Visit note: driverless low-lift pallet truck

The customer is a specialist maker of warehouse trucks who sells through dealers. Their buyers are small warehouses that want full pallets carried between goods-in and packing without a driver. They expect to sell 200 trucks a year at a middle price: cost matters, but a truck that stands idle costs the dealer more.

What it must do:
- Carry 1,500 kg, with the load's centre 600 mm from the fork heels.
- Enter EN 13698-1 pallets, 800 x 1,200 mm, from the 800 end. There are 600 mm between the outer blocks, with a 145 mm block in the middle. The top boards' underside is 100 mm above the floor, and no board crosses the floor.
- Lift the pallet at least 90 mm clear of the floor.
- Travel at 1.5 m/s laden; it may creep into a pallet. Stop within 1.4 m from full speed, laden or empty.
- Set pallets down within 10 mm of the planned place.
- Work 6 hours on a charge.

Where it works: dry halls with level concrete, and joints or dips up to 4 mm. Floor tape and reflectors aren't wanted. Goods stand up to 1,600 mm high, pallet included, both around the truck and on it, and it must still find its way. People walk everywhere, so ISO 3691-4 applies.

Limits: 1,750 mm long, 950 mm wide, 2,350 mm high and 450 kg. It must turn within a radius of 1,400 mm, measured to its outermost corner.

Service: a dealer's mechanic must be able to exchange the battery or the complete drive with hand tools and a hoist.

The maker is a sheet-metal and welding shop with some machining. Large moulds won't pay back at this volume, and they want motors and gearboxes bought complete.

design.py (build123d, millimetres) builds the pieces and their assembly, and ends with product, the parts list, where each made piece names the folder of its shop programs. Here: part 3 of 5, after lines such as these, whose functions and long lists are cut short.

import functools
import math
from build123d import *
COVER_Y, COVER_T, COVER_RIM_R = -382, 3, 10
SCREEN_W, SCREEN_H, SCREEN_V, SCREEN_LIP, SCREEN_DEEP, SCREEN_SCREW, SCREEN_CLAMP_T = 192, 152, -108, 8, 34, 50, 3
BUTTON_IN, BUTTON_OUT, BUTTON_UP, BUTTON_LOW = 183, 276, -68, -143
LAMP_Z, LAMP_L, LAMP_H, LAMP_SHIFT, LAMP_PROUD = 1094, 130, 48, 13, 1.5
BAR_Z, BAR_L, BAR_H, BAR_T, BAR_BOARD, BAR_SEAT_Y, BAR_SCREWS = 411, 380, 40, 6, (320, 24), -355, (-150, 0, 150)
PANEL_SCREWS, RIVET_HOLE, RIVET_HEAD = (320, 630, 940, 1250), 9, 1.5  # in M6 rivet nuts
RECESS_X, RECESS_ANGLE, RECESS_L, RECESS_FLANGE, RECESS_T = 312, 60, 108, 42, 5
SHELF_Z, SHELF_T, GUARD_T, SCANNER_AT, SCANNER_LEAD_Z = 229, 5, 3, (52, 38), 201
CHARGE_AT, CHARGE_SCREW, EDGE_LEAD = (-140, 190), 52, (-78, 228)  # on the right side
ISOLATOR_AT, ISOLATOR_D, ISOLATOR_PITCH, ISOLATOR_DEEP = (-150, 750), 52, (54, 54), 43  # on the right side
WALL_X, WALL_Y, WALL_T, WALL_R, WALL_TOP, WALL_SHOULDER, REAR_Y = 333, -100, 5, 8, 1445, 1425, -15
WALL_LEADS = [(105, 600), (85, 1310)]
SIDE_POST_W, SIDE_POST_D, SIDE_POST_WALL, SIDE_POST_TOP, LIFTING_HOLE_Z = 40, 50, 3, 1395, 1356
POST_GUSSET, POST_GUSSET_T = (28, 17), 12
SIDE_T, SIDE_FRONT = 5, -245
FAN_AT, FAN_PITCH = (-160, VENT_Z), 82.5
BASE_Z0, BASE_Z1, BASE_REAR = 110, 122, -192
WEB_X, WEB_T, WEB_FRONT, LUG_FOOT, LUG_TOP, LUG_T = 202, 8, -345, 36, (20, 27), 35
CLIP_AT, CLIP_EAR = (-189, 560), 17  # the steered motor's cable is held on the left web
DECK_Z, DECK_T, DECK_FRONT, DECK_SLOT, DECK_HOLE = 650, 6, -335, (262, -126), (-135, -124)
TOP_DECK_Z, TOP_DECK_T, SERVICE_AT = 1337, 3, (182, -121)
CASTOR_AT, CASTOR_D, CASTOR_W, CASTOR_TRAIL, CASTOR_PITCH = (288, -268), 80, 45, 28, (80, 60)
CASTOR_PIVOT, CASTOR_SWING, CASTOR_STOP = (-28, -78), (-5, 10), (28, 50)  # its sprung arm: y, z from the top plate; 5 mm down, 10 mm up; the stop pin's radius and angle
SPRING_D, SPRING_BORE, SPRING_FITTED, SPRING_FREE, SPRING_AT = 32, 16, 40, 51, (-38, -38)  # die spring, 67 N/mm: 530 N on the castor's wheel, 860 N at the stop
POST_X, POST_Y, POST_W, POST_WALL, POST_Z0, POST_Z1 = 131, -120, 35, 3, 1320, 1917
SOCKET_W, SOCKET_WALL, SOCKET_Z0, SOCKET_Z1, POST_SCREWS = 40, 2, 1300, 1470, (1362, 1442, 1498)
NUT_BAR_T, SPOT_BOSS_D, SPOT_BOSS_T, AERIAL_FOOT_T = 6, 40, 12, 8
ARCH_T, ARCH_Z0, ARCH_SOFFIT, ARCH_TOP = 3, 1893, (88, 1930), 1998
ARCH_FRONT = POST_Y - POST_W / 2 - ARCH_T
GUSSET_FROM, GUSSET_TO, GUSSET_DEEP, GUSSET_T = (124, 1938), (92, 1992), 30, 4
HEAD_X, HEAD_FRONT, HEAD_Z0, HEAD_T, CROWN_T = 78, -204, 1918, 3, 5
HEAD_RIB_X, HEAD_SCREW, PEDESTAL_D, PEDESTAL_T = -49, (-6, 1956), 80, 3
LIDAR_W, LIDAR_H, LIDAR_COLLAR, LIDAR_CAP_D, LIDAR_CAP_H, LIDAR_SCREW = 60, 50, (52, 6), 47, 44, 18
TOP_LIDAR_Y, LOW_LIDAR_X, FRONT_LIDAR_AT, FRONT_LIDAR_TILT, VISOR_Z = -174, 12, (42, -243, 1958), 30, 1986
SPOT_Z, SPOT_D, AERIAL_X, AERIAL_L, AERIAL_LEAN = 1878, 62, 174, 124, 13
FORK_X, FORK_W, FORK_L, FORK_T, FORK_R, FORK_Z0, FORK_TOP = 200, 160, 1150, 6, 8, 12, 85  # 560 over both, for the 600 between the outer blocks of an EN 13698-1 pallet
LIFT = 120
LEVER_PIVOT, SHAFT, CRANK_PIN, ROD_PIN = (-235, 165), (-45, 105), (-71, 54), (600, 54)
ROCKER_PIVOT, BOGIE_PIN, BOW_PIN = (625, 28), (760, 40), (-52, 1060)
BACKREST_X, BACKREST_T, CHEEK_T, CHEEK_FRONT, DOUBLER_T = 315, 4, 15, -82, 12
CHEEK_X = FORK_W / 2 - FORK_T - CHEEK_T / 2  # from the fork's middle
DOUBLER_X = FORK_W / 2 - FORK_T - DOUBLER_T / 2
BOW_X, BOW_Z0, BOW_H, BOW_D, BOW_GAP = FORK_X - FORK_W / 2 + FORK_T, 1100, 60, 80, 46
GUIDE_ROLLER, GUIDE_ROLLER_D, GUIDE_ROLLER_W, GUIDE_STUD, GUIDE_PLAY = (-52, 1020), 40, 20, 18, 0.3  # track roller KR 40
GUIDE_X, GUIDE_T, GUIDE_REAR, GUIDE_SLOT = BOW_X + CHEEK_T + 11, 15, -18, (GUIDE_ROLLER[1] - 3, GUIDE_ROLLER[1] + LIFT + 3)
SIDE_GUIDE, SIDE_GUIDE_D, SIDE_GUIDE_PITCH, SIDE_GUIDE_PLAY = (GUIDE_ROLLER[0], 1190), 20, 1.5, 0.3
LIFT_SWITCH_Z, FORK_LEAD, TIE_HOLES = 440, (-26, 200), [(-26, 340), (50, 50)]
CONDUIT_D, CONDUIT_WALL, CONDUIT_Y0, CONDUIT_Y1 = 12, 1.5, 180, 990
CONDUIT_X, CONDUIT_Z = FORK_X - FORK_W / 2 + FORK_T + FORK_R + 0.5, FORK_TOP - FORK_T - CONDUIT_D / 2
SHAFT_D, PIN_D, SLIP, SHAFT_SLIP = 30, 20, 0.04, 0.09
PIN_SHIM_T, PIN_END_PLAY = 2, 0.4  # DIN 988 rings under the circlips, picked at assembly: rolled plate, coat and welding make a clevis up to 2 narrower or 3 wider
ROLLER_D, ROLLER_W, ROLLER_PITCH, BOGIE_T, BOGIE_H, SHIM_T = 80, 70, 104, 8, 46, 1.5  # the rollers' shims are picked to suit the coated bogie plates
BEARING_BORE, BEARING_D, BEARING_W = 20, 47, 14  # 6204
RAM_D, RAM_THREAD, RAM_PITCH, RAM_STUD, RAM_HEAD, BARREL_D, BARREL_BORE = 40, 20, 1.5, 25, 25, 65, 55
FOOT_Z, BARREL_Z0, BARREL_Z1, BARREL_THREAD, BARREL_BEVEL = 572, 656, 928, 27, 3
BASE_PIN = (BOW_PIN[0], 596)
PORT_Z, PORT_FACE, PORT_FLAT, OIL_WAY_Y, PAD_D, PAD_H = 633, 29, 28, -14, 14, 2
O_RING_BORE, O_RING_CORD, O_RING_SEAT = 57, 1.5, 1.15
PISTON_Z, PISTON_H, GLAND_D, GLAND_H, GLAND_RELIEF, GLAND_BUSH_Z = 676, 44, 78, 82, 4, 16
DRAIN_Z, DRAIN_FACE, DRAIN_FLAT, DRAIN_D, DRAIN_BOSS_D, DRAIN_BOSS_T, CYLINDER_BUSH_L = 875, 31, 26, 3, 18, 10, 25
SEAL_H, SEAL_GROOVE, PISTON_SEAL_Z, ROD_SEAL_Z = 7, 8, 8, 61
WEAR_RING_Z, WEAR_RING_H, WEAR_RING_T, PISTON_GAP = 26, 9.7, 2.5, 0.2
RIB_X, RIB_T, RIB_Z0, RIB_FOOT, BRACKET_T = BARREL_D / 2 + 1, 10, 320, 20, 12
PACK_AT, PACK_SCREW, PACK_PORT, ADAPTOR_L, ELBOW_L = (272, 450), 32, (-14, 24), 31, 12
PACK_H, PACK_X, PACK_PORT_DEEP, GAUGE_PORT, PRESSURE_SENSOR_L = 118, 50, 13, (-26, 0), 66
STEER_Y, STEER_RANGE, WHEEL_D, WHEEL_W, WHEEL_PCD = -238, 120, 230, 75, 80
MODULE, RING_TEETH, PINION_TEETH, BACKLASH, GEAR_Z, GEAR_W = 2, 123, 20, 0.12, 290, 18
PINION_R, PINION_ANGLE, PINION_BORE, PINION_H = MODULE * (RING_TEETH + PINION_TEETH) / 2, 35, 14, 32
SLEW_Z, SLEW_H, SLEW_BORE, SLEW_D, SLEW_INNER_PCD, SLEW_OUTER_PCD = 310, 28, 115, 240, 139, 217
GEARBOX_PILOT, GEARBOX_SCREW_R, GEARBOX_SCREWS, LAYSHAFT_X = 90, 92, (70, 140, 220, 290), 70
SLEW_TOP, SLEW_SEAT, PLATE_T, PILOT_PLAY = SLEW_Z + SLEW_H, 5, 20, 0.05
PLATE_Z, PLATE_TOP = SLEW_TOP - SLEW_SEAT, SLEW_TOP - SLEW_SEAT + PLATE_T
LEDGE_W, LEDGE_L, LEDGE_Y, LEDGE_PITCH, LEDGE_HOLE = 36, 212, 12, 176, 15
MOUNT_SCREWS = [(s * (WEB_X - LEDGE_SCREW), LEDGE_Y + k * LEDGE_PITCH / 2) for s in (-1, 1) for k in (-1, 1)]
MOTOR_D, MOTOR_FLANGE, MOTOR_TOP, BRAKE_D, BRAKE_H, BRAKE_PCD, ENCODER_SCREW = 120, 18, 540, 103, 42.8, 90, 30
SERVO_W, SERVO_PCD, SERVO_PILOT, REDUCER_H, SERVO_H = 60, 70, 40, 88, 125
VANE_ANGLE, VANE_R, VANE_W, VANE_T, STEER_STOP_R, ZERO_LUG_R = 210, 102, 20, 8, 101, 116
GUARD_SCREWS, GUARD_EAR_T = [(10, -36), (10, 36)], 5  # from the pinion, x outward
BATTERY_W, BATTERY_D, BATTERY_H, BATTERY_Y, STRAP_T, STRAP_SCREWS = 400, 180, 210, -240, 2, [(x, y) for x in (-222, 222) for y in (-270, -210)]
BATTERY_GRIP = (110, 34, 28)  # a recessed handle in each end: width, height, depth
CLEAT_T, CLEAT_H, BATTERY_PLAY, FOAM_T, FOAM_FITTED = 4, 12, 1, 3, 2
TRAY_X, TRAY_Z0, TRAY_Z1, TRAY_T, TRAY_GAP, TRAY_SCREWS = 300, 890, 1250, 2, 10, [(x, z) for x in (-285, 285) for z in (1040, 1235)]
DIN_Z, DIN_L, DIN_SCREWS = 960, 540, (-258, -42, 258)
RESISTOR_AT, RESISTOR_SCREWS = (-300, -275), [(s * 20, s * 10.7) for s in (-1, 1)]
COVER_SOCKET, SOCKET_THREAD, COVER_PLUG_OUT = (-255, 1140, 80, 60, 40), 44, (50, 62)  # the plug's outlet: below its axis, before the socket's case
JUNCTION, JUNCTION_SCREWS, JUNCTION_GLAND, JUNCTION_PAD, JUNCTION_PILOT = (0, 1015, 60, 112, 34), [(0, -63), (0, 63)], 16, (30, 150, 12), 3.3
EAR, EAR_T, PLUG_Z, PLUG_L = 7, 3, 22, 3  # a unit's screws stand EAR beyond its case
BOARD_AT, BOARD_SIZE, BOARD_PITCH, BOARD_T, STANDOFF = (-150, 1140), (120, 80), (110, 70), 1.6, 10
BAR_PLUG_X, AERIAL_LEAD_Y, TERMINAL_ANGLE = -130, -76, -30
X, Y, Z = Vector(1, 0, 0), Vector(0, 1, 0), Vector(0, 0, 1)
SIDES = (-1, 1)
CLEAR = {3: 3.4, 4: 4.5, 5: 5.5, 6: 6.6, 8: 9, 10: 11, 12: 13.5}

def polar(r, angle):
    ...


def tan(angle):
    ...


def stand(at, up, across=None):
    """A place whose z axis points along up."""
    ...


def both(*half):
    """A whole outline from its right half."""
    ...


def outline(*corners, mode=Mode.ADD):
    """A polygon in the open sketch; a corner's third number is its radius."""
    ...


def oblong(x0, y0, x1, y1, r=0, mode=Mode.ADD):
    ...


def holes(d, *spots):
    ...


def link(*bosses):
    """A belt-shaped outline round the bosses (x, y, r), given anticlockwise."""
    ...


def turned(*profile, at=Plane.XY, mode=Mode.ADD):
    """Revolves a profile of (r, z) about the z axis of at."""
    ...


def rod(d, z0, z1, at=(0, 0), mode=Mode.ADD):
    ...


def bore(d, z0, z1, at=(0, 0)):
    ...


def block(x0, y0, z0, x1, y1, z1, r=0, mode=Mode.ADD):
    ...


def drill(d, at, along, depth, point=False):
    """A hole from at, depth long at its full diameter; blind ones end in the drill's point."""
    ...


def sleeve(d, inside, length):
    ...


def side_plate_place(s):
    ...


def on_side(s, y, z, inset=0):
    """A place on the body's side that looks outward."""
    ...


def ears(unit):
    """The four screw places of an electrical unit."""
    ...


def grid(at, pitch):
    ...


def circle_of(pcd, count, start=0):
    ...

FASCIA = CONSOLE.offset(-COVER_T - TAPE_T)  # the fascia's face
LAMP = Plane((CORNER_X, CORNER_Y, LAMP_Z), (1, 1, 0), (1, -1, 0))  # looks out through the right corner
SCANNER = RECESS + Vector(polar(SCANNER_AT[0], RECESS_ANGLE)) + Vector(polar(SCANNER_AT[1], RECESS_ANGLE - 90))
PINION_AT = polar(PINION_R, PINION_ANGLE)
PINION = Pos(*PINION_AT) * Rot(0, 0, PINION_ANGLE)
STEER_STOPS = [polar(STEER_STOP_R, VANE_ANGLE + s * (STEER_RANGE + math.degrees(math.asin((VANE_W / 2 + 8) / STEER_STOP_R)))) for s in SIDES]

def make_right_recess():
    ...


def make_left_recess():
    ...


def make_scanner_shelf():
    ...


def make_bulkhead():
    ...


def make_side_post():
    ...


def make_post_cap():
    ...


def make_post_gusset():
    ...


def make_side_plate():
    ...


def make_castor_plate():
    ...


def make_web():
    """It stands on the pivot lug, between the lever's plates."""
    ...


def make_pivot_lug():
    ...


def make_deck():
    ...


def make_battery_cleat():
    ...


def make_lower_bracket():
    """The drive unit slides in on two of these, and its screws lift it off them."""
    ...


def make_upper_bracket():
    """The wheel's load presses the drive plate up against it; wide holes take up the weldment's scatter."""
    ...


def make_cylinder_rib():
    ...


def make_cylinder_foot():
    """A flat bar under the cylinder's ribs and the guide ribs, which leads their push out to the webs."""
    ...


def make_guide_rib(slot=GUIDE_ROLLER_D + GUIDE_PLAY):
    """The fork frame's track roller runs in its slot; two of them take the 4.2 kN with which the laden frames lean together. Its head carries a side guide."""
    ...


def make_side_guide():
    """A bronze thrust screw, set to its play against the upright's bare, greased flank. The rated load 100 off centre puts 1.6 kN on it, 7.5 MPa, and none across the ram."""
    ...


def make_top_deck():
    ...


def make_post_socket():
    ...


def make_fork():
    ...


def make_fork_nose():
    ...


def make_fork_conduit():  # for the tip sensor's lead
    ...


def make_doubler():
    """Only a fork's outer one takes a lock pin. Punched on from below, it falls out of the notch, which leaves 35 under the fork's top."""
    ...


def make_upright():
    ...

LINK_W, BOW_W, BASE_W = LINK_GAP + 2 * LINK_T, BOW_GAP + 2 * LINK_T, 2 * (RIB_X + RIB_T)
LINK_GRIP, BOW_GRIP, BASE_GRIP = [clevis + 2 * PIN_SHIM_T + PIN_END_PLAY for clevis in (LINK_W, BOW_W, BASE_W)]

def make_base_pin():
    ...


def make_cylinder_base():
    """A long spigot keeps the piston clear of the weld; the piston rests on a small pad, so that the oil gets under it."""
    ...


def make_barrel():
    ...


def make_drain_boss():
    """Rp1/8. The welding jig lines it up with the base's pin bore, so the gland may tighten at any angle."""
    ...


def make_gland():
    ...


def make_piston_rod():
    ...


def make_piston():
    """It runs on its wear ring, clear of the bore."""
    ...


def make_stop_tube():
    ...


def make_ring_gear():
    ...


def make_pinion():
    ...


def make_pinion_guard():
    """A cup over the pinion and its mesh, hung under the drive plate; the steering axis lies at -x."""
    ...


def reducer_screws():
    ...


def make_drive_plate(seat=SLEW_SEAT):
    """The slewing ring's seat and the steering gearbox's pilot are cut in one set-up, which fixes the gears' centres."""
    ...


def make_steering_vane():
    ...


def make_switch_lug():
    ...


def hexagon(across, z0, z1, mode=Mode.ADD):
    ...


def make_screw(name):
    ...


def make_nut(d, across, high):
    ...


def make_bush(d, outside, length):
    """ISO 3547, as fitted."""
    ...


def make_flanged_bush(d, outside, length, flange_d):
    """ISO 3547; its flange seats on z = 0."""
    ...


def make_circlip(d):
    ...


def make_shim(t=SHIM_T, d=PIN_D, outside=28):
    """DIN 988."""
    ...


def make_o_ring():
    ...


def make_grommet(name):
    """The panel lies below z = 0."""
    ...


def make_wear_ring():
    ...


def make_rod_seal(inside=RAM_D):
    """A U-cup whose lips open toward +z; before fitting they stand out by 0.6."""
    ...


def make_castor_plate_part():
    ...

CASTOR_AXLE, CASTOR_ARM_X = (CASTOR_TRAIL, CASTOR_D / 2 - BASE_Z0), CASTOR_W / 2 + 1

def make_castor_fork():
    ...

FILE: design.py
def make_castor_arm():
    (y, z), x, (radius, angle) = CASTOR_PIVOT, CASTOR_ARM_X, CASTOR_STOP
    with BuildPart() as arm:
        for s in SIDES:
            with BuildSketch(Plane.YZ.offset(s * (x + 2))):
                link((y, z, 11), (*CASTOR_AXLE, 12), (SPRING_AT[0] + 6, SPRING_AT[1], 6))
                holes(12.06, CASTOR_PIVOT)
                with BuildLine(mode=Mode.PRIVATE):
                    way = CenterArc(CASTOR_PIVOT, radius, angle - CASTOR_SWING[1], CASTOR_SWING[1] - CASTOR_SWING[0])
                SlotArc(way, 6.06, mode=Mode.SUBTRACT)
            extrude(amount=2, both=True)
        block(-x - 1, SPRING_AT[0], SPRING_AT[1] - 18, x + 1, SPRING_AT[0] + 4, SPRING_AT[1] + 16)  # the spring's seat
        with Locations(stand((0, *CASTOR_AXLE), X)):
            Cylinder(6, 2 * x + 8)
    return arm.part


def make_castor_wheel():
    r, h = CASTOR_D / 2, CASTOR_W / 2
    with BuildPart() as wheel:
        turned((6.03, -h - 0.7), (14, -h - 0.7), (14, -h), (r, -h, 5), (r, h, 5), (14, h), (14, h + 0.7), (6.03, h + 0.7))
    return wheel.part


def make_guide_stud():
    """KR 40: its shoulder seats on z = 0; thread M18 x 1.5."""
    r, top = GUIDE_STUD / 2, GUIDE_ROLLER_W + 1.5
    with BuildPart() as stud:
        turned((0, -36.5), (r - 1, -36.5), (r, -35.5), (r, 0), (16, 0), (16, 0.7), (11, 0.7), (11, top - 0.7), (16, top - 0.7), (16, top), (0, top))
        hexagon(8, top - 6, top, Mode.SUBTRACT)
    return stud.part


def make_guide_roller():
    with BuildPart() as roller:
        turned((11.03, 0.75), (GUIDE_ROLLER_D / 2, 0.75, 1), (GUIDE_ROLLER_D / 2, GUIDE_ROLLER_W + 0.75, 1), (11.03, GUIDE_ROLLER_W + 0.75))
    return roller.part


AXLE = Plane((0, 0, WHEEL_D / 2), Y, X)  # the drive wheel's axis, in the unit's frame


def make_drive_wheel():
    r, h = WHEEL_D / 2, WHEEL_W / 2
    with BuildPart() as wheel:
        turned((25, 14), (84, 14), (84, -h), (r, -h, 8), (r, h, 8), (84, h), (84, 26), (25, 26))
        for at in circle_of(WHEEL_PCD, 5):
            bore(CLEAR[10], 14, 26, at)
    return wheel.part


def make_gearbox_housing():
    with BuildPart() as housing:
        rod(2 * GEARBOX_SCREW_R + 24, GEAR_Z - 12, GEAR_Z)
        rod(GEARBOX_PILOT - 0.04, GEAR_Z, GEAR_Z + 8)
        with BuildSketch(Plane.XY.offset(238)):
            link((0, 0, 40), (LAYSHAFT_X, 0, 60))
        extrude(amount=GEAR_Z - 238)
        block(42, -36, 150, 104, 36, 240, 12)
        turned((0, 42), (70, 42), (70, 104, 8), (38, 104), (38, 120, 4), (0, 120), at=AXLE)
        with BuildSketch(Plane.XY.offset(246)):  # oil room of the helical stage
            link((0, 0, 24), (LAYSHAFT_X, 0, 54))
        extrude(amount=28, mode=Mode.SUBTRACT)
        bore(35.1, 270, GEAR_Z + 8)
        bore(24.1, 160, 282, (LAYSHAFT_X, 0))
        turned((0, 42), (26, 42), (26, 49), (31, 49), (31, 66.25), (64, 66.25), (64, 97), (31, 97), (31, 115), (0, 115), at=AXLE, mode=Mode.SUBTRACT)
        for angle in GEARBOX_SCREWS:
            bore(CLEAR[10], GEAR_Z - 12, GEAR_Z, polar(GEARBOX_SCREW_R, angle))
    return housing.part


def keyed_bore(d, key, z0, z1):
    bore(d, z0, z1)
    block(0, -key / 2, z0, d / 2 + key / 2, key / 2, z1, mode=Mode.SUBTRACT)


def keyed_shaft(d, key, z0, z1):
    rod(d, z0, z1)
    block(0, -key / 2, z0 + 1, d / 2 + key / 2 - 0.5, key / 2, z1 - 1)


def make_gearbox_input():
    with BuildPart() as pinion:
        turned((0, 246.1), (17.3, 246.1), (17.3, 271), (19, 271), (19, 273.9), (17.5, 273.9), (17.5, 326), (0, 326))
        keyed_bore(19, 6, 292, 326)
    return pinion.part


def make_gearbox_layshaft():
    with BuildPart() as layshaft:  # helical wheel above, bevel pinion below
        turned((0, 158), (7, 158), (9.5, 176), (12, 180), (12, 246.1), (52.3, 246.1), (52.3, 269), (12, 269), (12, 281.9), (0, 281.9))
    return layshaft.part


def make_gearbox_output():
    with BuildPart() as output:  # wheel flange, shaft and crown wheel
        turned((0, 16), (24.98, 16), (24.98, 26), (52, 26), (52, 41), (17.5, 41), (17.5, 48.9), (15, 48.9), (15, 84), (42, 84), (42, 77.6), (61, 80.4), (61, 94), (15, 94), (15, 114), (0, 114))
        for at in circle_of(WHEEL_PCD, 5):
            bore(10, 26, 41, at)
    return output.part


def make_taper_bearing():
    return sleeve(62, 30.06, 17.25)  # 30206


def make_traction_stator():
    r, top = MOTOR_D / 2, MOTOR_TOP - SLEW_TOP
    with BuildPart() as stator:
        turned((9.55, -4), (SLEW_BORE / 2 - 0.02, -4), (SLEW_BORE / 2 - 0.02, 0), (82, 0), (82, MOTOR_FLANGE), (r, MOTOR_FLANGE), (r, top, 3), (7.05, top), (7.05, top - 22), (35.5, top - 22), (35.5, 22), (9.55, 22))
        block(-22, r - 8, top - 75, 22, r + 26, top - 15, 5)  # terminal box
        for at in circle_of(SLEW_INNER_PCD, 6):
            bore(CLEAR[8], 0, MOTOR_FLANGE, at)
        for at in circle_of(BRAKE_PCD, 3, 90):
            bore(5, top - 14, top, at)
    return stator.part


def make_traction_rotor():
    top = MOTOR_TOP - SLEW_TOP
    with BuildPart() as rotor:
        turned((0, -14), (9.5, -14), (9.5, 22.1), (14, 22.1), (14, 40), (35, 40), (35, top - 40), (14, top - 40), (14, top - 22.1), (7, top - 22.1), (7, top + 24), (4, top + 24), (4, top + BRAKE_H + 16), (0, top + BRAKE_H + 16))
        keyed_shaft(19, 6, -44, -14)
        keyed_shaft(14, 5, top + 1, top + 21)
    return rotor.part


def make_brake_body():
    with BuildPart() as body:
        rod(BRAKE_D, 7.2, BRAKE_H)
        chamfer(body.edges().group_by(Axis.Z)[-1], 1)
        bore(31, 0, BRAKE_H)
        for at in circle_of(BRAKE_PCD, 3, 90):
            rod(9, 0, 8, at)
            bore(5.3, 0, BRAKE_H, at)
        for s in SIDES:
            bore(3, BRAKE_H - 8, BRAKE_H, (s * ENCODER_SCREW, 0))
    return body.part


def make_brake_disc():
    with BuildPart() as disc:
        rod(79, 0.1, 7.1)
        rod(30, 0.1, 20)
        keyed_bore(14, 5, 0, 20)
    return disc.part


def make_encoder_body():
    with BuildPart() as body:
        with BuildSketch():
            SlotOverall(2 * ENCODER_SCREW + 12, 24)
            holes(CLEAR[3], *[(s * ENCODER_SCREW, 0) for s in SIDES])
        extrude(amount=3)
        rod(48, 0, 24)
        bore(21, 0, 18)
    return body.part


def make_slew_ring(outer):
    p, c, h = 89, SLEW_H / 2, 7.9
    with BuildPart() as ring:
        if outer:
            turned((p + 0.25, 0), (SLEW_D / 2, 0), (SLEW_D / 2, SLEW_H), (p + 0.25, SLEW_H), (p + 0.25, c + h), (p + 0.25 + h, c), (p + 0.25, c - h))
            for at in circle_of(SLEW_OUTER_PCD, 12):
                bore(CLEAR[8], 0, SLEW_H, at)
                bore(14, 0, 8.6, at)
        else:
            turned((SLEW_BORE / 2, 0), (p - 0.25, 0), (p - 0.25, c - h), (p, c - h), (p + h, c), (p, c + h), (p - 0.25, c + h), (p - 0.25, SLEW_H), (SLEW_BORE / 2, SLEW_H))
            for at in circle_of(SLEW_INNER_PCD, 12):
                bore(8, 0, SLEW_H, at)
    return ring.part


REDUCER_NOSE = PLATE_TOP - GEAR_Z - PINION_H  # from the mounting face down to the pinion's hub


def make_reducer_housing():
    with BuildPart() as housing:
        rod(SERVO_PILOT, 2 - REDUCER_NOSE, 0)
        block(-33, -33, 0, 33, 33, 8, 6)
        rod(SERVO_W, 8, REDUCER_H - 12)
        with BuildSketch(Plane.XY.offset(REDUCER_H - 12)):
            RectangleRounded(SERVO_W, SERVO_W, 5, rotation=45)
            holes(5, *circle_of(SERVO_PCD, 4))
        extrude(amount=12)
        bore(17.06, -REDUCER_NOSE, 12)
        bore(48, 12, 62)
        bore(24.06, 62, REDUCER_H - 3)
        bore(50, REDUCER_H - 3, REDUCER_H)
        for at in circle_of(SERVO_PCD + 4, 4, 45):
            bore(CLEAR[5], 0, 8, at)
    return housing.part


def make_reducer_output():
    with BuildPart() as carrier:
        rod(46, 12.1, 44)
        rod(17, -REDUCER_NOSE, 13)
        keyed_shaft(PINION_BORE, 5, 0.5 - REDUCER_NOSE - PINION_H, -REDUCER_NOSE)
        bore(5, -REDUCER_NOSE - PINION_H, 14 - REDUCER_NOSE - PINION_H)
    return carrier.part


def make_reducer_input():
    with BuildPart() as sun:
        rod(30, 44.2, 61.9)
        rod(24, 61, REDUCER_H - 4)
        keyed_bore(14, 5, REDUCER_H - 30, REDUCER_H)
    return sun.part


def make_servo_stator():
    half = SERVO_W / 2
    with BuildPart() as stator:
        with BuildSketch():
            RectangleRounded(SERVO_W, SERVO_W, 5, rotation=45)
            holes(CLEAR[5], *circle_of(SERVO_PCD, 4))
        extrude(amount=7)
        with BuildSketch(Plane.XY.offset(7)):
            RegularPolygon(half - 0.5, 8, major_radius=False, rotation=22.5)
        extrude(amount=SERVO_H - 7)
        rod(49.96, -2.5, 0)
        rod(52, SERVO_H, SERVO_H + 18)  # absolute encoder
        bore(14.06, -3, 12)
        bore(31, 12, SERVO_H - 14)
    return stator.part


def make_servo_rotor():
    with BuildPart() as rotor:
        rod(30, 12.1, SERVO_H - 14.1)
        rod(14, -6, 13)
        keyed_shaft(14, 5, -29, -5)
    return rotor.part


def make_power_pack():
    """Manifold on z = 0, motor toward +y, tank toward -y."""
    axis = Plane((0, 0, 62), X, Y)
    with BuildPart() as pack:
        block(-PACK_X, -30, 0, PACK_X, 30, PACK_H, 4)
        turned((0, 30), (54, 30), (54, 170, 10), (0, 170), at=axis)
        turned((0, -30), (56, -30), (56, -165, 14), (0, -165), at=axis)
        rod(32, PACK_H, 160, (22, 0))  # lowering valve
        bore(13.2, PACK_H - 14, PACK_H, GAUGE_PORT)  # G1/4, on the cylinder's side of the check valve
        drill(16.7, (-PACK_X, *PACK_PORT), X, PACK_PORT_DEEP)  # pressure port, G3/8 to ISO 1179
        for s in SIDES:
            bore(10, 0, 18, (s * PACK_SCREW, 0))
    return pack.part


def make_pressure_sensor():
    """G1/4 to ISO 1179-2, seated on z = 0; an M12 plug at its tail."""
    with BuildPart() as sensor:
        rod(13.2, -12, 0)
        hexagon(27, 0, 10)
        turned((0, 10), (13, 10), (13, 52, 2), (6, 52), (6, PRESSURE_SENSOR_L), (0, PRESSURE_SENSOR_L))
    return sensor.part


def make_hose_fitting():
    """A straight adaptor, G3/8 to M16 x 1.5, which is screwed in on the bench and passes through the bulkhead or the web's window."""
    with BuildPart() as fitting:
        rod(16.7, -11, 0)
        hexagon(22, 0.3, 7)
        rod(16, 0, ADAPTOR_L)
        bore(8, -11, ADAPTOR_L)
    return fitting.part


def make_hose_elbow():
    """Only its swivel nut turns; the adaptor's end seats on z = 0."""
    with BuildPart() as elbow:
        hexagon(19, -9, 3)
        rod(15, 0, ELBOW_L + 8)
        turned((0, 0), (7.5, 0), (7.5, 30), (0, 30), at=Plane((0, 0, ELBOW_L), Y, X))
        bore(16, -9, 0)
        bore(8, 0, ELBOW_L + 4)
        drill(8, (0, 0, ELBOW_L), X, 30)
    return elbow.part


def make_cable_clip():
    """A P-clip on z = 0, round a cable along y."""
    with BuildPart() as clip:
        with BuildSketch(Plane.XZ):
            with Locations((0, 9)):
                Circle(9)
            oblong(0, 0, CLIP_EAR + 7, 2)
            holes(12, (0, 9))
        extrude(amount=7, both=True)
        bore(CLEAR[5], 0, 2, (CLIP_EAR, 0))
    return clip.part


def make_drain_fitting():
    with BuildPart() as fitting:
        rod(9.7, -7, 0)
        hexagon(12, 0, 16)
        bore(4, -7, 16)
    return fitting.part


# ================================================================ Bought sensors, controls and electrics
def case_screw(at):
    """The head of one of a bought unit's own screws."""
    turned((0, -1), (2.5, -1), (2.5, 1.5, 0.8), (1, 1.5), (1, 0.3), (0, 0.3), at=at)


def make_lidar_body():
    half = LIDAR_W / 2
    with BuildPart() as body:
        with BuildSketch():
            outline((-half, half, 7), (-half, -half, 26), (half, -half, 26), (half, half, 7))
        extrude(amount=LIDAR_H - LIDAR_COLLAR[1])
        fillet(body.edges().group_by(Axis.Z)[-1], 2)
        rod(LIDAR_COLLAR[0], 0, LIDAR_H)
        with BuildSketch(Plane.XY.offset(0.58 * LIDAR_H)):  # the joint of its case
            Rectangle(2 * LIDAR_W, 2 * LIDAR_W)
            outline((1 - half, half - 1, 6), (1 - half, 1 - half, 25), (half - 1, 1 - half, 25), (half - 1, half - 1, 6), mode=Mode.SUBTRACT)
        extrude(amount=1.5, mode=Mode.SUBTRACT)
        with Locations(Pos(26 - half, 26 - half, LIDAR_H - 14) * Rot(0, 0, 235) * Pos(25.5, 0, 0)):  # status window
            Box(5, 13, 11)
        case_screw(Plane((26 - half, 26 - half, 7), z_dir=(*polar(1, 235), 0)).offset(26))
        for s in SIDES:
            for y in (6, 12, 18):  # cooling ribs
                block(s * (half - 0.8), y - 1.5, 4, s * half, y + 1.5, LIDAR_H - 10, mode=Mode.SUBTRACT)
            bore(4, 0, 10, (s * LIDAR_SCREW, 0))
            drill(4, (s * LIDAR_SCREW, half, LIDAR_H / 2), -Y, 10)
    return body.part


def make_lidar_cap():
    r = LIDAR_CAP_D / 2
    with BuildPart() as cap:
        turned((0, 0), (r, 0), (r, LIDAR_CAP_H - 16), (r - 0.7, LIDAR_CAP_H - 15), (r, LIDAR_CAP_H - 14), (r, LIDAR_CAP_H, 8), (0, LIDAR_CAP_H))
    return cap.part


def make_obstacle_lidar_body():
    """Its dome sees the half space below its collar: from 30 degrees above the way ahead down to the floor at the bumper."""
    face = LIDAR_W / 2 + 2
    with BuildPart() as body:
        add(make_lidar_body())
        block(LIDAR_SCREW + 4, -26, 4, face, 26, 13, 2)  # the cover of its plugs
        for s in SIDES:
            case_screw(Plane((face, s * 20, 8.5), z_dir=X))
    return body.part


def make_obstacle_lidar_dome():
    r = LIDAR_CAP_D / 2
    with BuildPart() as dome:
        turned((0, 0), (r, 0), (r, 5), (r - 0.7, 6), (r, 7), (r, LIDAR_CAP_H - 6, 16), (0, LIDAR_CAP_H - 6))
    return dome.part


def make_spot_base():
    with BuildPart() as base:
        turned((3.5, -POST_WALL - 1), (6, -POST_WALL - 1), (6, SPOT_BOSS_T), (21, SPOT_BOSS_T), (21, 17), (3.5, 17))
    return base.part


def make_spot_ring():
    with BuildPart() as ring:
        turned((0, 17), (SPOT_D / 2, 17, 2), (SPOT_D / 2, 33), (0, 33))
        for at in circle_of(SPOT_D + 1.5, 18):  # flutes
            bore(4, 17, 33, at)
    return ring.part


def make_spot_body():
    with BuildPart() as body:
        turned((0, 33), (SPOT_D / 2 - 1, 33), (SPOT_D / 2, 50), (SPOT_D / 2 - 3, 60, 3), (0, 60))
    return body.part


def make_spot_lens():
    with BuildPart() as lens:
        turned((0, 60), (24, 60), (21, 77, 11), (0, 78))
    return lens.part


def make_aerial():
    with BuildPart() as aerial:
        turned((0, -AERIAL_FOOT_T), (4, -AERIAL_FOOT_T), (4, 0), (10, 0), (10, 6, 2), (7, 6), (7, 12, 3), (0, 12))
        turned((0, 0), (5.5, 0), (5.5, AERIAL_L - 14), (7.5, AERIAL_L - 8), (7.5, AERIAL_L + 6, 6), (0, AERIAL_L + 6), at=Plane((0, 0, 6), Y, (-tan(AERIAL_LEAN), 0, 1)))
    return aerial.part


def make_barrel_sensor():
    """Thread M12 x 1; its face is at z = 0 and looks toward -z."""
    with BuildPart() as sensor:
        rod(12, 0, 42)
        rod(8, 42, 50)
    return sensor.part


def make_screen_case():
    w, h = SCREEN_W / 2, SCREEN_H / 2
    with BuildPart() as case:
        block(-w, -h, FOAM_FITTED, w, h, 6, 7)
        fillet(case.edges().group_by(Axis.Z)[-1], 2)
        block(SCREEN_LIP - w, SCREEN_LIP - h, -SCREEN_DEEP, w - SCREEN_LIP, h - SCREEN_LIP, FOAM_FITTED, 3)
        block(-72, -42, 4, 72, 56, 6, mode=Mode.SUBTRACT)
        for s in SIDES:
            bore(4, -SCREEN_DEEP, 9 - SCREEN_DEEP, (s * SCREEN_SCREW, 0))
    return case.part


def make_screen_gasket():
    with BuildPart() as gasket:
        with BuildSketch():
            RectangleRounded(SCREEN_W - 2, SCREEN_H - 2, 6)
            RectangleRounded(SCREEN_W - 2 * SCREEN_LIP + 1, SCREEN_H - 2 * SCREEN_LIP + 1, 3, mode=Mode.SUBTRACT)
        extrude(amount=FOAM_T)
    return gasket.part


def make_screen_glass():
    with BuildPart() as glass:
        block(-72, -42, 4, 72, 56, 5.2)
    return glass.part


STEM_D = 10


def make_control_body(d, bezel, high, low=0, stem=False):
    """A panel control's bezel above z = low, with its threaded barrel and contacts behind."""
    with BuildPart() as body:
        turned((0, -46), (d / 2 - 1.5, -46), (d / 2 - 1.5, -16), (d / 2, -16), (d / 2, low), (bezel / 2, low), (bezel / 2, low + high, 1.2), (0, low + high))
        if stem:
            bore(STEM_D, -2, high)
    return body.part


def make_button_cap(d, low, high, r):
    with BuildPart() as cap:
        turned((0, low), (d / 2, low), (d / 2, low + high, r), (0, low + high))
    return cap.part


def make_key_barrel():
    with BuildPart() as barrel:
        turned((0, -2), (STEM_D / 2, -2), (STEM_D / 2, 16), (14, 16), (14, 23, 2), (0, 23))
        block(-1, -5, 19, 1, 5, 23, mode=Mode.SUBTRACT)
    return barrel.part


def make_stop_head():
    with BuildPart() as head:
        turned((0, 13), (14, 13), (14, 17), (21, 17, 1.5), (22, 32, 4), (0, 34))
    return head.part


def make_selector_knob():
    with BuildPart() as knob:
        turned((0, 8), (11, 8), (9, 17, 2), (0, 17))
        block(-4.5, -10, 16, 4.5, 10, 32, 4)
        rod(STEM_D, -2, 8)
    return knob.part


def make_service_socket():
    with BuildPart() as socket:
        turned((0, -22), (11, -22), (11, 0), (17, 0), (17, 22, 2), (12, 22), (12, 36, 4), (0, 36))
    return socket.part


def plugs(width):
    count = width // 16
    return [(k - (count - 1) / 2) * 15 for k in range(count)]


def make_unit(unit, fins=0):
    """An electrical unit's case on its flange, with a row of keyed plugs at each end."""
    _, _, w, h, d = unit
    with BuildPart() as case:
        with BuildSketch():
            RectangleRounded(w, h + 4 * EAR, 3)
            holes(CLEAR[4], *ears((0, 0, w, h, d)))
        extrude(amount=EAR_T)
        block(-w / 2, -h / 2, EAR_T, w / 2, h / 2, d, 3)
        for k in range(fins):
            x = (k - (fins - 1) / 2) * w / (fins + 1)
            block(x - 2, -h / 2, d - 8, x + 2, h / 2, d, mode=Mode.SUBTRACT)
        for x in plugs(w):
            for s in SIDES:
                block(x - 6, s * h / 2, PLUG_Z - 8, x + 6, s * (h / 2 + PLUG_L), PLUG_Z + 8)
    return case.part


def make_precharge_resistor():
    with BuildPart() as resistor:
        with BuildSketch():
            Rectangle(50, 29)
            holes(CLEAR[3], *RESISTOR_SCREWS)
        extrude(amount=2.5)
        block(-25, -7, 0, 25, 7, 16)
        with Locations(stand((0, 0, 8), X)):  # terminals
            Cylinder(2, 70)
    return resistor.part


def make_cover_socket():
    face = COVER_SOCKET[4]
    with BuildPart() as socket:
        add(make_unit(COVER_SOCKET))
        rod(SOCKET_THREAD, face, face + 16)
        keyed_bore(36, 3, face + 2, face + 16)
    return socket.part


def make_cover_plug():
    """Only its coupling ring turns; z = 0 is the face of the socket's case."""
    down, out = COVER_PLUG_OUT
    with BuildPart() as plug:
        turned((SOCKET_THREAD / 2, 4), (26, 4, 1), (26, 26, 1), (19, 26), (19, out + 16, 12), (0, out + 16), (0, 16), (SOCKET_THREAD / 2, 16))
        keyed_shaft(35.8, 2.8, 3, 17)
        turned((0, 0), (12, 0), (12, down, 2), (0, down), at=Plane((0, 0, out), X, -Y))
    return plug.part


def make_junction_box():
    """A row of keyed plugs on each side, and the trunk cable's gland on its lid."""
    _, _, w, h, d = JUNCTION
    with BuildPart() as box:
        with BuildSketch():
            RectangleRounded(JUNCTION_PAD[0], h + 4 * EAR, 3)
            holes(CLEAR[4], *JUNCTION_SCREWS)
        extrude(amount=EAR_T)
        block(-w / 2, -h / 2, 0, w / 2, h / 2, d, 3)
        for y in plugs(h):
            block(-w / 2 - PLUG_L, y - 6, PLUG_Z - 8, w / 2 + PLUG_L, y + 6, PLUG_Z + 8)
        turned((0, d), (12, d), (12, d + JUNCTION_GLAND, 3), (0, d + JUNCTION_GLAND))
    return box.part


def make_din_rail():
    """EN 60715, 35 x 7.5."""
    with BuildPart() as rail:
        with BuildSketch(Plane.YZ):
            outline(*both((13.5, 0), (13.5, 6.5), (17.5, 6.5), (17.5, 7.5), (12.5, 7.5), (12.5, 1)))
        extrude(amount=DIN_L / 2, both=True)
        for x in DIN_SCREWS:
            bore(CLEAR[4], 0, 1, (x, 0))
    return rail.part


def make_din_module(w, h, d):
    with BuildPart() as module:
        block(-w / 2, -h / 2, 3, w / 2, h / 2, d - 18, 1)
        block(-w / 2, -h / 2 + 16, d - 18, w / 2, h / 2 - 16, d, 1)
        with BuildSketch(Plane.YZ):  # its foot hooks behind the rail's lips
            outline(*both((17, 3), (17, 6.5), (17.5, 6.5), (17.5, 7.5)))
        extrude(amount=w, both=True, mode=Mode.SUBTRACT)
    return module.part


def make_battery():
    with BuildPart() as battery:
        block(-BATTERY_W / 2, -BATTERY_D / 2, 0, BATTERY_W / 2, BATTERY_D / 2, BATTERY_H)
        fillet(battery.edges(), 4)
        block(100, 52, BATTERY_H, 170, 82, BATTERY_H + 18, 3)  # plug
        wide, high, deep = BATTERY_GRIP
        for s in SIDES:
            block(s * (BATTERY_W / 2 - deep), -wide / 2, BATTERY_H - 20 - high, s * BATTERY_W / 2, wide / 2, BATTERY_H - 20, mode=Mode.SUBTRACT)
    return battery.part


def make_isolator_body():
    with BuildPart() as body:
        with BuildSketch():
            RectangleRounded(ISOLATOR_PITCH[0] + 14, ISOLATOR_PITCH[1] + 14, 6)
            holes(CLEAR[4], *grid((0, 0), ISOLATOR_PITCH))
        extrude(amount=4)
        rod(ISOLATOR_D, -ISOLATOR_DEEP, 0)
        bore(STEM_D, -8, 4)
    return body.part


def make_isolator_knob():
    with BuildPart() as knob:
        turned((0, 4), (22, 4), (22, 15, 2), (0, 15))
        block(-5, -21, 14, 5, 21, 27, 4)
        rod(STEM_D, -8, 4)
    return knob.part


def make_battery_foam():
    with BuildPart() as foam:
        block(-BATTERY_W / 2 + 20, -40, -FOAM_T, BATTERY_W / 2 - 20, 40, 0)
    return foam.part


def make_fan_guard():
    with BuildPart() as guard:
        with BuildSketch():
            RectangleRounded(92, 92, 5)
            for d in (88, 68, 48):
                holes(d, (0, 0))
                Circle(d / 2 - 8)
            for turn in (0, 90):
                Rectangle(90, 3, rotation=turn)
            holes(CLEAR[4], *grid((0, 0), (FAN_PITCH, FAN_PITCH)))
        extrude(amount=5)
    return guard.part


def make_fan():
    with BuildPart() as fan:
        with BuildSketch():
            RectangleRounded(92, 92, 5)
            holes(88, (0, 0))
            holes(CLEAR[4], *grid((0, 0), (FAN_PITCH, FAN_PITCH)))
        extrude(amount=25)
        rod(36, 1, 24)
        with PolarLocations(30, 7):
            with Locations(Location((0, 0, 12), (40, 0, 0))):
                Box(29, 20, 1.2)
    return fan.part


def make_speaker():
    with BuildPart() as speaker:
        with BuildSketch():
            RectangleRounded(96, 96, 6)
            holes(CLEAR[4], *grid((0, 0), (FAN_PITCH, FAN_PITCH)))
        extrude(amount=3)
        turned((0, 3), (44, 3), (22, 24), (28, 24), (28, 38), (0, 38))
        turned((0, 0), (41, 0), (14, 18), (0, 14), mode=Mode.SUBTRACT)
    return speaker.part


def make_charge_block():
    with BuildPart() as part:
        with BuildSketch():
            RectangleRounded(2 * CHARGE_SCREW + 20, 50, 5)
            holes(CLEAR[5], *[(s * CHARGE_SCREW, 0) for s in SIDES])
        extrude(amount=10)
        for s in SIDES:
            block(-40, s * 12 - 7, 7, 40, s * 12 + 7, 10, 3, Mode.SUBTRACT)
    return part.part


def make_charge_contact():
    with BuildPart() as contact:
        block(-40, -7, 7, 40, 7, 13, 3)
    return contact.part


# ================================================================ Assembly
PLACES, BODIES, FASTENERS = {}, {"frame": []}, {}


def copies(name, body, piece, *places):
    """The placed copies of a piece. In a body's name, {side} and {end} tell the four rollers and their carriers apart."""
    PLACES[name] = places = places or (Location(),)
    for k, at in enumerate(places):
        side, end = "left" if at.position.X < 0 else "right", "heel" if at.position.Y < BOGIE_PIN[0] else "tip"
        BODIES.setdefault(body.format(side=side, end=end), []).append(f"{name}-{k + 1}")
    return [at * piece for at in places]


def screws(name, body, size, *places):
    FASTENERS[name] = {"bought": size}
    return copies(name, body, make_screw(size), *places)


def pair(x, y=0, z=0):
    return [Pos(s * x, y, z) for s in SIDES]


def flipped(x=0, y=0, z=0, turn=(0, 180, 0)):
    """A left copy that is the right one turned over."""
    return [Pos(-x, y, z) * Rot(*turn), Pos(x, y, z)]


def in_forks(x, y=0, z=0):
    """Places x to each side of each fork's middle."""
    return [Pos(s * FORK_X + k * x, y, z) for s in SIDES for k in SIDES]


def across(pivot, *xs, middles=(-FORK_X, FORK_X)):
    """Places on a transverse pivot; those off the middle look outward."""
    return [stand((middle + x, *pivot), X * math.copysign(1, x or middle or 1), Y) for middle in middles for x in xs]


def on(place, spots, z=0, up=Z):
    return [place * stand((*at, z), up, X if abs(up.X) < 1 else Y) for at in spots]


def inward(places):
    return [at * Rot(180, 0, 0) for at in places]


def on_wall(x, z, y=WALL_Y):
    return stand((x, y, z), -Y, X)


if __name__ == "__main__":
    unit, deck_top = Pos(0, STEER_Y, 0), DECK_Z + DECK_T
    wall, deck, tray_y = on_wall(0, 0), Pos(0, 0, deck_top), WALL_Y - TRAY_GAP - TRAY_T
    tray, din = on_wall(0, 0, tray_y), on_wall(0, DIN_Z, tray_y)
    fascia, cylinder = FASCIA.location, Pos(0, BOW_PIN[0], 0)
    lamps = [Pos(0, 0, 2 * LAMP_Z) * Rot(0, 180, 0) * LAMP.location, LAMP.location]
    scanners = [Pos(s * SCANNER.X, SCANNER.Y, SHELF_Z) * Rot(0, 0, -s * (180 - RECESS_ANGLE)) for s in SIDES]
    low_lidar = Pos(LOW_LIDAR_X, ARCH_FRONT - LIDAR_W / 2, HEAD_Z0 - HEAD_T) * Rot(0, 180, 0)
    lidars = [Pos(0, TOP_LIDAR_Y, ARCH_TOP + CROWN_T + PEDESTAL_T), low_lidar, *[at * Pos(0, 0, -GUARD_T) * Rot(180, 0, 0) for at in scanners]]
    spots = [stand((s * (POST_X + POST_W / 2), POST_Y, SPOT_Z), s * X) for s in SIDES]
    castors = pair(*CASTOR_AT, BASE_Z0)
    ledges = lambda z: flipped(WEB_X, STEER_Y + LEDGE_Y, z, (0, 0, 180))
    guide_rollers = across(GUIDE_ROLLER, 0, middles=[s * (BOW_X + CHEEK_T) for s in SIDES])
    port, clip = on_wall(0, PORT_Z, BOW_PIN[0] - PORT_FACE), stand((-WEB_X, *CLIP_AT), X, -Y)
    isolator, pack_port = on_side(1, *ISOLATOR_AT, COVER_T), on_wall(*PACK_AT) * stand((-PACK_X, *PACK_PORT), -X, Y)
    pressure_sensor, resistor = on_wall(*PACK_AT) * Pos(*GAUGE_PORT, PACK_H), deck * Pos(*RESISTOR_AT)
    side_guides = across(SIDE_GUIDE, 0, middles=[s * (BOW_X + CHEEK_T + SIDE_GUIDE_PLAY) for s in SIDES])
    drain, cover_plug = cylinder * stand((DRAIN_FACE, 0, DRAIN_Z), X), tray * Pos(*COVER_SOCKET[:2], COVER_SOCKET[4])
    junction_pad = stand((JUNCTION[0], COVER_Y + COVER_T + 0.1, JUNCTION[1]), Y, -X)
    junction = junction_pad * Pos(0, 0, JUNCTION_PAD[2])
    reducer, pinion_guard = [unit * PINION * Pos(0, 0, z) for z in (PLATE_TOP, PLATE_Z)]
    pinion = unit * Pos(*PINION_AT, GEAR_Z) * Rot(0, 0, PINION_ANGLE + 180 / PINION_TEETH)
    servo, brake = reducer * Pos(0, 0, REDUCER_H), unit * Pos(0, 0, MOTOR_TOP)
    vane = unit * Rot(0, 0, VANE_ANGLE)
    rollers = [(BOGIE_PIN[0] + s * ROLLER_PITCH / 2, BOGIE_PIN[1]) for s in SIDES]
    on_rollers = lambda *xs: [at for roller in rollers for at in across(roller, *xs)]
    bogie_x, roller_seat = ROLLER_W / 2 + SHIM_T + BOGIE_T / 2, ROLLER_W / 2 - BEARING_W
    rod_ends = [Pos(s * FORK_X, *pin) * Rot(0, 0, turn) for pin, turn in ((CRANK_PIN, 0), (ROD_PIN, 180)) for s in SIDES]

    green_buttons = on(fascia, [(-BUTTON_IN, BUTTON_UP), (BUTTON_OUT, BUTTON_LOW)])
    pale_buttons = on(fascia, [(BUTTON_IN, BUTTON_UP), (BUTTON_OUT, BUTTON_UP)])
    fault_lamp, stop, key, selector = on(fascia, [(-BUTTON_OUT, BUTTON_UP), (-BUTTON_OUT, BUTTON_LOW), (-BUTTON_IN, BUTTON_LOW), (BUTTON_IN, BUTTON_LOW)])
    screen, service = fascia * Pos(0, SCREEN_V), pair(*SERVICE_AT, TOP_DECK_Z + TOP_DECK_T)
    fan, speaker = [on_side(s, *FAN_AT, COVER_T + SIDE_T) * Rot(180, 0, 0) for s in SIDES]
    charger, fan_screws = on_side(1, *CHARGE_AT), grid((0, 0), (FAN_PITCH, FAN_PITCH))
    bar_board, output_board = on_wall(0, BAR_Z, BAR_SEAT_Y + BOARD_T), on_wall(*BOARD_AT, tray_y - STANDOFF)
    panel_screws = [stand((s * (WALL_X + SIDE_POST_W / 2), REAR_Y, z), Y) for s in SIDES for z in PANEL_SCREWS]
    gussets = [Plane((s * GUSSET_FROM[0], ARCH_FRONT, GUSSET_FROM[1]), along, along.cross(-Y)).location for s in SIDES for along in [Vector(s * (GUSSET_TO[0] - GUSSET_FROM[0]), 0, GUSSET_TO[1] - GUSSET_FROM[1])]]
    on_posts = lambda out, *zs: [stand((s * (POST_X + POST_W / 2 + out), POST_Y, z), s * X) for s in SIDES for z in zs]

    assembly = Compound(children=[
        *copies("Bulkhead", "frame", make_bulkhead()),  # Bulkhead
        *copies("Side post", "frame", make_side_post(), *pair(WALL_X + SIDE_POST_W / 2, REAR_Y - SIDE_POST_D / 2, BASE_Z1)),  # Side post
        *copies("Post cap", "frame", make_post_cap(), *pair(WALL_X + SIDE_POST_W / 2, REAR_Y - SIDE_POST_D / 2, SIDE_POST_TOP)),  # Post cap
        *copies("Post gusset", "frame", make_post_gusset(), *flipped(WALL_X, REAR_Y - SIDE_POST_D + POST_GUSSET_T, SIDE_POST_TOP + SIDE_POST_WALL, (0, 0, 180))),  # Post gusset
        *copies("Castor plate", "frame", make_castor_plate(), *flipped(z=(BASE_Z0 + BASE_Z1) / 2)),  # Castor plate
        *copies("Pivot lug", "frame", make_pivot_lug(), *pair(FORK_X, *LEVER_PIVOT)),  # Pivot lug
        *copies("Web", "frame", make_web(), *pair(WEB_X + WEB_T / 2)),  # Web
        *copies("Lower bracket", "frame", make_lower_bracket(), *ledges(PLATE_Z - 1)),  # Lower bracket
        *copies("Upper bracket", "frame", make_upper_bracket(), *ledges(PLATE_TOP)),  # Upper bracket
        *copies("Deck", "frame", make_deck(), Pos(0, 0, DECK_Z)),  # Deck
        *copies("Battery cleat", "frame", make_battery_cleat(), *[deck * Pos(0, BATTERY_Y + s * (BATTERY_D / 2 + BATTERY_PLAY + CLEAT_T / 2)) for s in SIDES]),  # Battery cleat
        *copies("Cylinder rib", "frame", make_cylinder_rib(), *pair(RIB_X + RIB_T / 2)),  # Cylinder rib
        *copies("Cylinder foot", "frame", make_cylinder_foot(), Pos(0, 0, RIB_Z0)),  # Cylinder foot
        *copies("Guide rib", "frame", make_guide_rib(), *pair(GUIDE_X)),  # Guide rib
        *copies("Side plate", "frame", make_side_plate(), *map(side_plate_place, SIDES)),  # Side plate
        *copies("Post socket", "frame", make_post_socket(), *flipped(POST_X - 0.5, POST_Y, SOCKET_Z0, (0, 0, 180))),  # Post socket
        *copies("Top deck", "frame", make_top_deck(), *flipped(z=TOP_DECK_Z + TOP_DECK_T / 2)),  # Top deck
        *copies("Left recess", "frame", make_left_recess()),  # Left recess
        *copies("Right recess", "frame", make_right_recess()),  # Right recess
        *copies("Scanner shelf", "frame", make_scanner_shelf(), *scanners),  # Scanner shelf
        *copies("Pivot bush", "frame", make_flanged_bush(PIN_D, PIN_D + 3, 16.5, 30), *across(LEVER_PIVOT, -LUG_T / 2, LUG_T / 2)),  # Pivot bush
        *copies("Side guide", "frame", make_side_guide(), *side_guides),  # Side guide
        *copies("Side guide nut", "frame", make_nut(SIDE_GUIDE_D, 30, 10), *across(SIDE_GUIDE, 0, middles=[s * (GUIDE_X + GUIDE_T / 2) for s in SIDES])),  # Side guide nut
        *copies("Bulkhead grommet", "frame", make_grommet("Bulkhead"), *[on_wall(s * x, z) for s in SIDES for x, z in WALL_LEADS]),  # Bulkhead grommet
        *copies("Deck grommet", "frame", make_grommet("Deck"), Pos(*DECK_HOLE, deck_top)),  # Deck grommet
        *copies("Scanner grommet", "frame", make_grommet("Scanner"), *[at * stand((0, -SCANNER_AT[1], SCANNER_LEAD_Z - SHELF_Z), Y) for at in scanners]),  # Scanner grommet
        *copies("Castor top", "frame", make_castor_plate_part(), *castors),  # Castor top
        *copies("Castor fork", "{side} castor", make_castor_fork(), *castors),  # Castor fork
        *copies("Castor arm", "{side} castor arm", make_castor_arm(), *castors),  # Castor arm
        *copies("Suspension spring", "{side} castor", sleeve(SPRING_D, SPRING_BORE, SPRING_FITTED), *[at * stand((0, *SPRING_AT), -Y) for at in castors]),  # Suspension spring
        *copies("Castor wheel", "{side} castor wheel", make_castor_wheel(), *[at * stand((0, *CASTOR_AXLE), X) for at in castors]),  # Castor wheel
        *screws("Castor screw", "frame", "ISO4762 M8x16", *[p for at in castors for p in on(at, grid((0, 0), CASTOR_PITCH), -5, -Z)]),  # Castor screw

        *copies("Drive plate", "frame", make_drive_plate(), unit * Pos(0, 0, PLATE_Z)),  # Drive plate
        *copies("Switch lug", "frame", make_switch_lug(), vane * Pos(ZERO_LUG_R, 0, PLATE_TOP)),  # Switch lug
        *copies("Slewing outer ring", "frame", make_slew_ring(True), unit * Pos(0, 0, SLEW_Z)),  # Slewing outer ring
        *copies("Slewing inner ring", "steering head", make_slew_ring(False), unit * Pos(0, 0, SLEW_Z)),  # Slewing inner ring
        *screws("Slewing screw", "frame", "ISO4762 M8x30", *on(unit, circle_of(SLEW_OUTER_PCD, 12), SLEW_Z + 8.6, -Z)),  # Slewing screw
        *copies("Ring gear", "steering head", make_ring_gear(), unit * Pos(0, 0, GEAR_Z)),  # Ring gear
        *screws("Ring gear screw", "steering head", "ISO10642 M8x35", *on(unit, circle_of(SLEW_INNER_PCD, 6, 30), GEAR_Z, -Z)),  # Ring gear screw
        *copies("Gearbox housing", "steering head", make_gearbox_housing(), unit),  # Gearbox housing
        *copies("Gearbox bearing", "steering head", make_taper_bearing(), *on(unit * AXLE.location, [(0, 0)], 49), *on(unit * AXLE.location, [(0, 0)], 97)),  # Gearbox bearing
        *copies("Gearbox seal", "steering head", sleeve(52, 35, 7), unit * AXLE.location * Pos(0, 0, 42)),  # Gearbox seal
        *copies("Gearbox input", "traction rotor", make_gearbox_input(), unit),  # Gearbox input
        *copies("Gearbox layshaft", "layshaft", make_gearbox_layshaft(), unit * Pos(LAYSHAFT_X, 0, 0)),  # Gearbox layshaft
        *copies("Gearbox output", "drive wheel", make_gearbox_output(), unit * AXLE.location),  # Gearbox output
        *screws("Gearbox screw", "steering head", "ISO4762 M10x25", *on(unit, [polar(GEARBOX_SCREW_R, a) for a in GEARBOX_SCREWS], GEAR_Z - 12, -Z)),  # Gearbox screw
        *copies("Drive wheel", "drive wheel", make_drive_wheel(), unit * AXLE.location),  # Drive wheel
        *screws("Wheel screw", "drive wheel", "ISO4762 M10x25", *on(unit * AXLE.location, circle_of(WHEEL_PCD, 5), 14, -Z)),  # Wheel screw
        *copies("Traction stator", "steering head", make_traction_stator(), unit * Pos(0, 0, SLEW_TOP) * Rot(0, 0, TERMINAL_ANGLE - 90)),  # Traction stator
        *copies("Traction rotor", "traction rotor", make_traction_rotor(), unit * Pos(0, 0, SLEW_TOP)),  # Traction rotor
        *screws("Motor screw", "steering head", "ISO4762 M8x30", *on(vane, circle_of(SLEW_INNER_PCD, 6, 30)[1:5], SLEW_TOP + MOTOR_FLANGE)),  # Motor screw
        *copies("Steering vane", "steering head", make_steering_vane(), vane * Pos(0, 0, SLEW_TOP + MOTOR_FLANGE)),  # Steering vane
        *screws("Vane screw", "steering head", "ISO4762 M8x40", *on(vane, circle_of(SLEW_INNER_PCD, 6, 30)[::5], SLEW_TOP + MOTOR_FLANGE + VANE_T)),  # Vane screw
        *screws("Steering stop", "frame", "ISO4762 M10x12", *on(unit, STEER_STOPS, PLATE_TOP)),  # Steering stop
        *copies("Zero switch", "frame", make_barrel_sensor(), vane * stand((VANE_R + 2.5, 0, PLATE_TOP + 10), X)),  # Zero switch
        *copies("Zero switch nut", "frame", make_nut(12, 17, 4), vane * stand((ZERO_LUG_R + 8, 0, PLATE_TOP + 10), X, Y)),  # Zero switch nut
        *copies("Brake body", "steering head", make_brake_body(), brake),  # Brake body
        *copies("Brake disc", "traction rotor", make_brake_disc(), brake),  # Brake disc
        *screws("Brake screw", "steering head", "ISO4762 M5x55", *on(brake, circle_of(BRAKE_PCD, 3, 90), BRAKE_H)),  # Brake screw
        *copies("Encoder magnet", "traction rotor", sleeve(20, 8, 12), brake * Pos(0, 0, BRAKE_H + 4)),  # Encoder magnet
        *copies("Encoder body", "steering head", make_encoder_body(), brake * Pos(0, 0, BRAKE_H)),  # Encoder body
        *screws("Encoder screw", "steering head", "ISO4762 M3x8", *on(brake, [(s * ENCODER_SCREW, 0) for s in SIDES], BRAKE_H + 3)),  # Encoder screw
        *copies("Reducer housing", "frame", make_reducer_housing(), reducer),  # Reducer housing
        *copies("Reducer output", "pinion", make_reducer_output(), reducer * Rot(0, 0, 180 / PINION_TEETH)),  # Reducer output
        *copies("Reducer input", "steering rotor", make_reducer_input(), reducer),  # Reducer input
        *screws("Reducer screw", "frame", "ISO4762 M5x20", *on(unit, reducer_screws(), PLATE_TOP + 8)),  # Reducer screw
        *copies("Pinion", "pinion", make_pinion(), pinion),  # Pinion
        *copies("Pinion washer", "pinion", sleeve(20, 5.3, 1.5), pinion * Pos(0, 0, -1.5)),  # Pinion washer
        *screws("Pinion screw", "pinion", "ISO4762 M5x12", *on(pinion, [(0, 0)], -1.5, -Z)),  # Pinion screw
        *copies("Pinion guard", "frame", make_pinion_guard(), pinion_guard),  # Pinion guard
        *screws("Guard screw", "frame", "ISO4762 M5x12", *on(pinion_guard, GUARD_SCREWS, -GUARD_EAR_T, -Z)),  # Guard screw
        *copies("Steering stator", "frame", make_servo_stator(), servo),  # Steering stator
        *copies("Steering rotor", "steering rotor", make_servo_rotor(), servo),  # Steering rotor
        *screws("Servo screw", "frame", "ISO4762 M5x16", *on(servo, circle_of(SERVO_PCD, 4), 7)),  # Servo screw
        *copies("Mount washer", "frame", sleeve(24, 13, 2.5), *on(unit, MOUNT_SCREWS, PLATE_TOP + BRACKET_T)),  # Mount washer
        *screws("Mount screw", "frame", "ISO4762 M12x30", *on(unit, MOUNT_SCREWS, PLATE_TOP + BRACKET_T + 2.5)),  # Mount screw
        *copies("Cable clip", "frame", make_cable_clip(), clip),  # Cable clip
        *screws("Clip screw", "frame", "ISO4762 M5x10", clip * Pos(CLIP_EAR, 0, 2)),  # Clip screw

        *copies("Barrel", "barrel", make_barrel(), cylinder * Pos(0, 0, BARREL_Z0)),  # Barrel
        *copies("Cylinder base", "barrel", make_cylinder_base(), cylinder * Pos(0, 0, FOOT_Z)),  # Cylinder base
        *copies("Base bush", "barrel", make_bush(PIN_D, PIN_D + 3, CYLINDER_BUSH_L), *inward(across(BASE_PIN, 2.5 - BARREL_D / 2, BARREL_D / 2 - 2.5, middles=[0]))),  # Base bush
        *copies("Piston", "ram", make_piston(), cylinder * Pos(0, 0, PISTON_Z)),  # Piston
        *copies("Piston seal", "ram", make_rod_seal(BARREL_BORE - 10), cylinder * stand((0, 0, PISTON_Z + PISTON_SEAL_Z + SEAL_GROOVE), -Z)),  # Piston seal
        *copies("Wear ring", "ram", make_wear_ring(), cylinder * Pos(0, 0, PISTON_Z + WEAR_RING_Z)),  # Wear ring
        *copies("Piston rod", "ram", make_piston_rod(), cylinder * Pos(0, 0, PISTON_Z + PISTON_H)),  # Piston rod
        *copies("Stop tube", "ram", make_stop_tube(), cylinder * Pos(0, 0, PISTON_Z + PISTON_H)),  # Stop tube
        *copies("Rod bush", "ram", make_bush(PIN_D, PIN_D + 3, CYLINDER_BUSH_L), *inward(across(BOW_PIN, CYLINDER_BUSH_L / 2, middles=[0]))),  # Rod bush
        *copies("Gland", "barrel", make_gland(), cylinder * Pos(0, 0, BARREL_Z1)),  # Gland
        *copies("Gland bush", "barrel", make_bush(RAM_D, RAM_D + 4, 40), cylinder * Pos(0, 0, BARREL_Z1 + GLAND_BUSH_Z)),  # Gland bush
        *copies("Rod seal", "barrel", make_rod_seal(), cylinder * stand((0, 0, BARREL_Z1 + ROD_SEAL_Z + SEAL_GROOVE), -Z)),  # Rod seal
        *copies("Wiper", "barrel", make_rod_seal(), cylinder * Pos(0, 0, BARREL_Z1 + GLAND_H - SEAL_H)),  # Wiper
        *copies("Drain boss", "barrel", make_drain_boss(), drain),  # Drain boss
        *copies("Drain fitting", "barrel", make_drain_fitting(), drain * Pos(0, 0, DRAIN_BOSS_T)),  # Drain fitting
        *copies("Gland O-ring", "barrel", make_o_ring(), cylinder * Pos(0, 0, BARREL_Z1 + O_RING_SEAT / 2)),  # Gland O-ring
        *copies("Base pin", "frame", make_base_pin(), *across(BASE_PIN, 0, middles=[0])),  # Base pin
        *copies("Base shim", "frame", make_shim(PIN_SHIM_T), *across(BASE_PIN, -BASE_W / 2, BASE_W / 2, middles=[0])),  # Base shim
        *copies("Base circlip", "frame", make_circlip(PIN_D), *across(BASE_PIN, -BASE_GRIP / 2, BASE_GRIP / 2, middles=[0])),  # Base circlip
        *copies("Hose fitting", "barrel", make_hose_fitting(), port),  # Hose fitting
        *copies("Hose elbow", "barrel", make_hose_elbow(), port * Pos(0, 0, ADAPTOR_L)),  # Hose elbow
        *copies("Power pack", "frame", make_power_pack(), on_wall(*PACK_AT)),  # Power pack
        *copies("Pack fitting", "frame", make_hose_fitting(), pack_port),  # Pack fitting
        *copies("Pack elbow", "frame", make_hose_elbow(), pack_port * Pos(0, 0, ADAPTOR_L)),  # Pack elbow
        *copies("Pressure sensor", "frame", make_pressure_sensor(), pressure_sensor),  # Pressure sensor
        *screws("Pack screw", "frame", "ISO4762 M10x20", *on(wall, [(PACK_AT[0] + s * PACK_SCREW, PACK_AT[1]) for s in SIDES], -WALL_T, -Z)),  # Pack screw
        *copies("Lift switch", "frame", make_barrel_sensor(), *[on_wall(-BOW_X - CHEEK_T / 2, LIFT_SWITCH_Z + k * LIFT, CHEEK_FRONT - 7) for k in (0, 1)]),  # Lift switch
        *copies("Lift switch nut", "frame", make_nut(12, 17, 4), *[on_wall(-BOW_X - CHEEK_T / 2, LIFT_SWITCH_Z + k * LIFT) for k in (0, 1)]),  # Lift switch nut

        *copies("Fork", "forks", make_fork(), *pair(FORK_X)),  # Fork
        *copies("Fork nose", "forks", make_fork_nose(), *pair(FORK_X)),  # Fork nose
        *copies("Fork conduit", "forks", make_fork_conduit(), *[stand((s * CONDUIT_X, CONDUIT_Y0, CONDUIT_Z), Y) for s in SIDES]),  # Fork conduit
        *copies("Doubler", "forks", make_doubler(), *in_forks(DOUBLER_X, *ROCKER_PIVOT)),  # Doubler
        *copies("Upright", "forks", make_upright(), *pair(FORK_X - CHEEK_X)),  # Upright
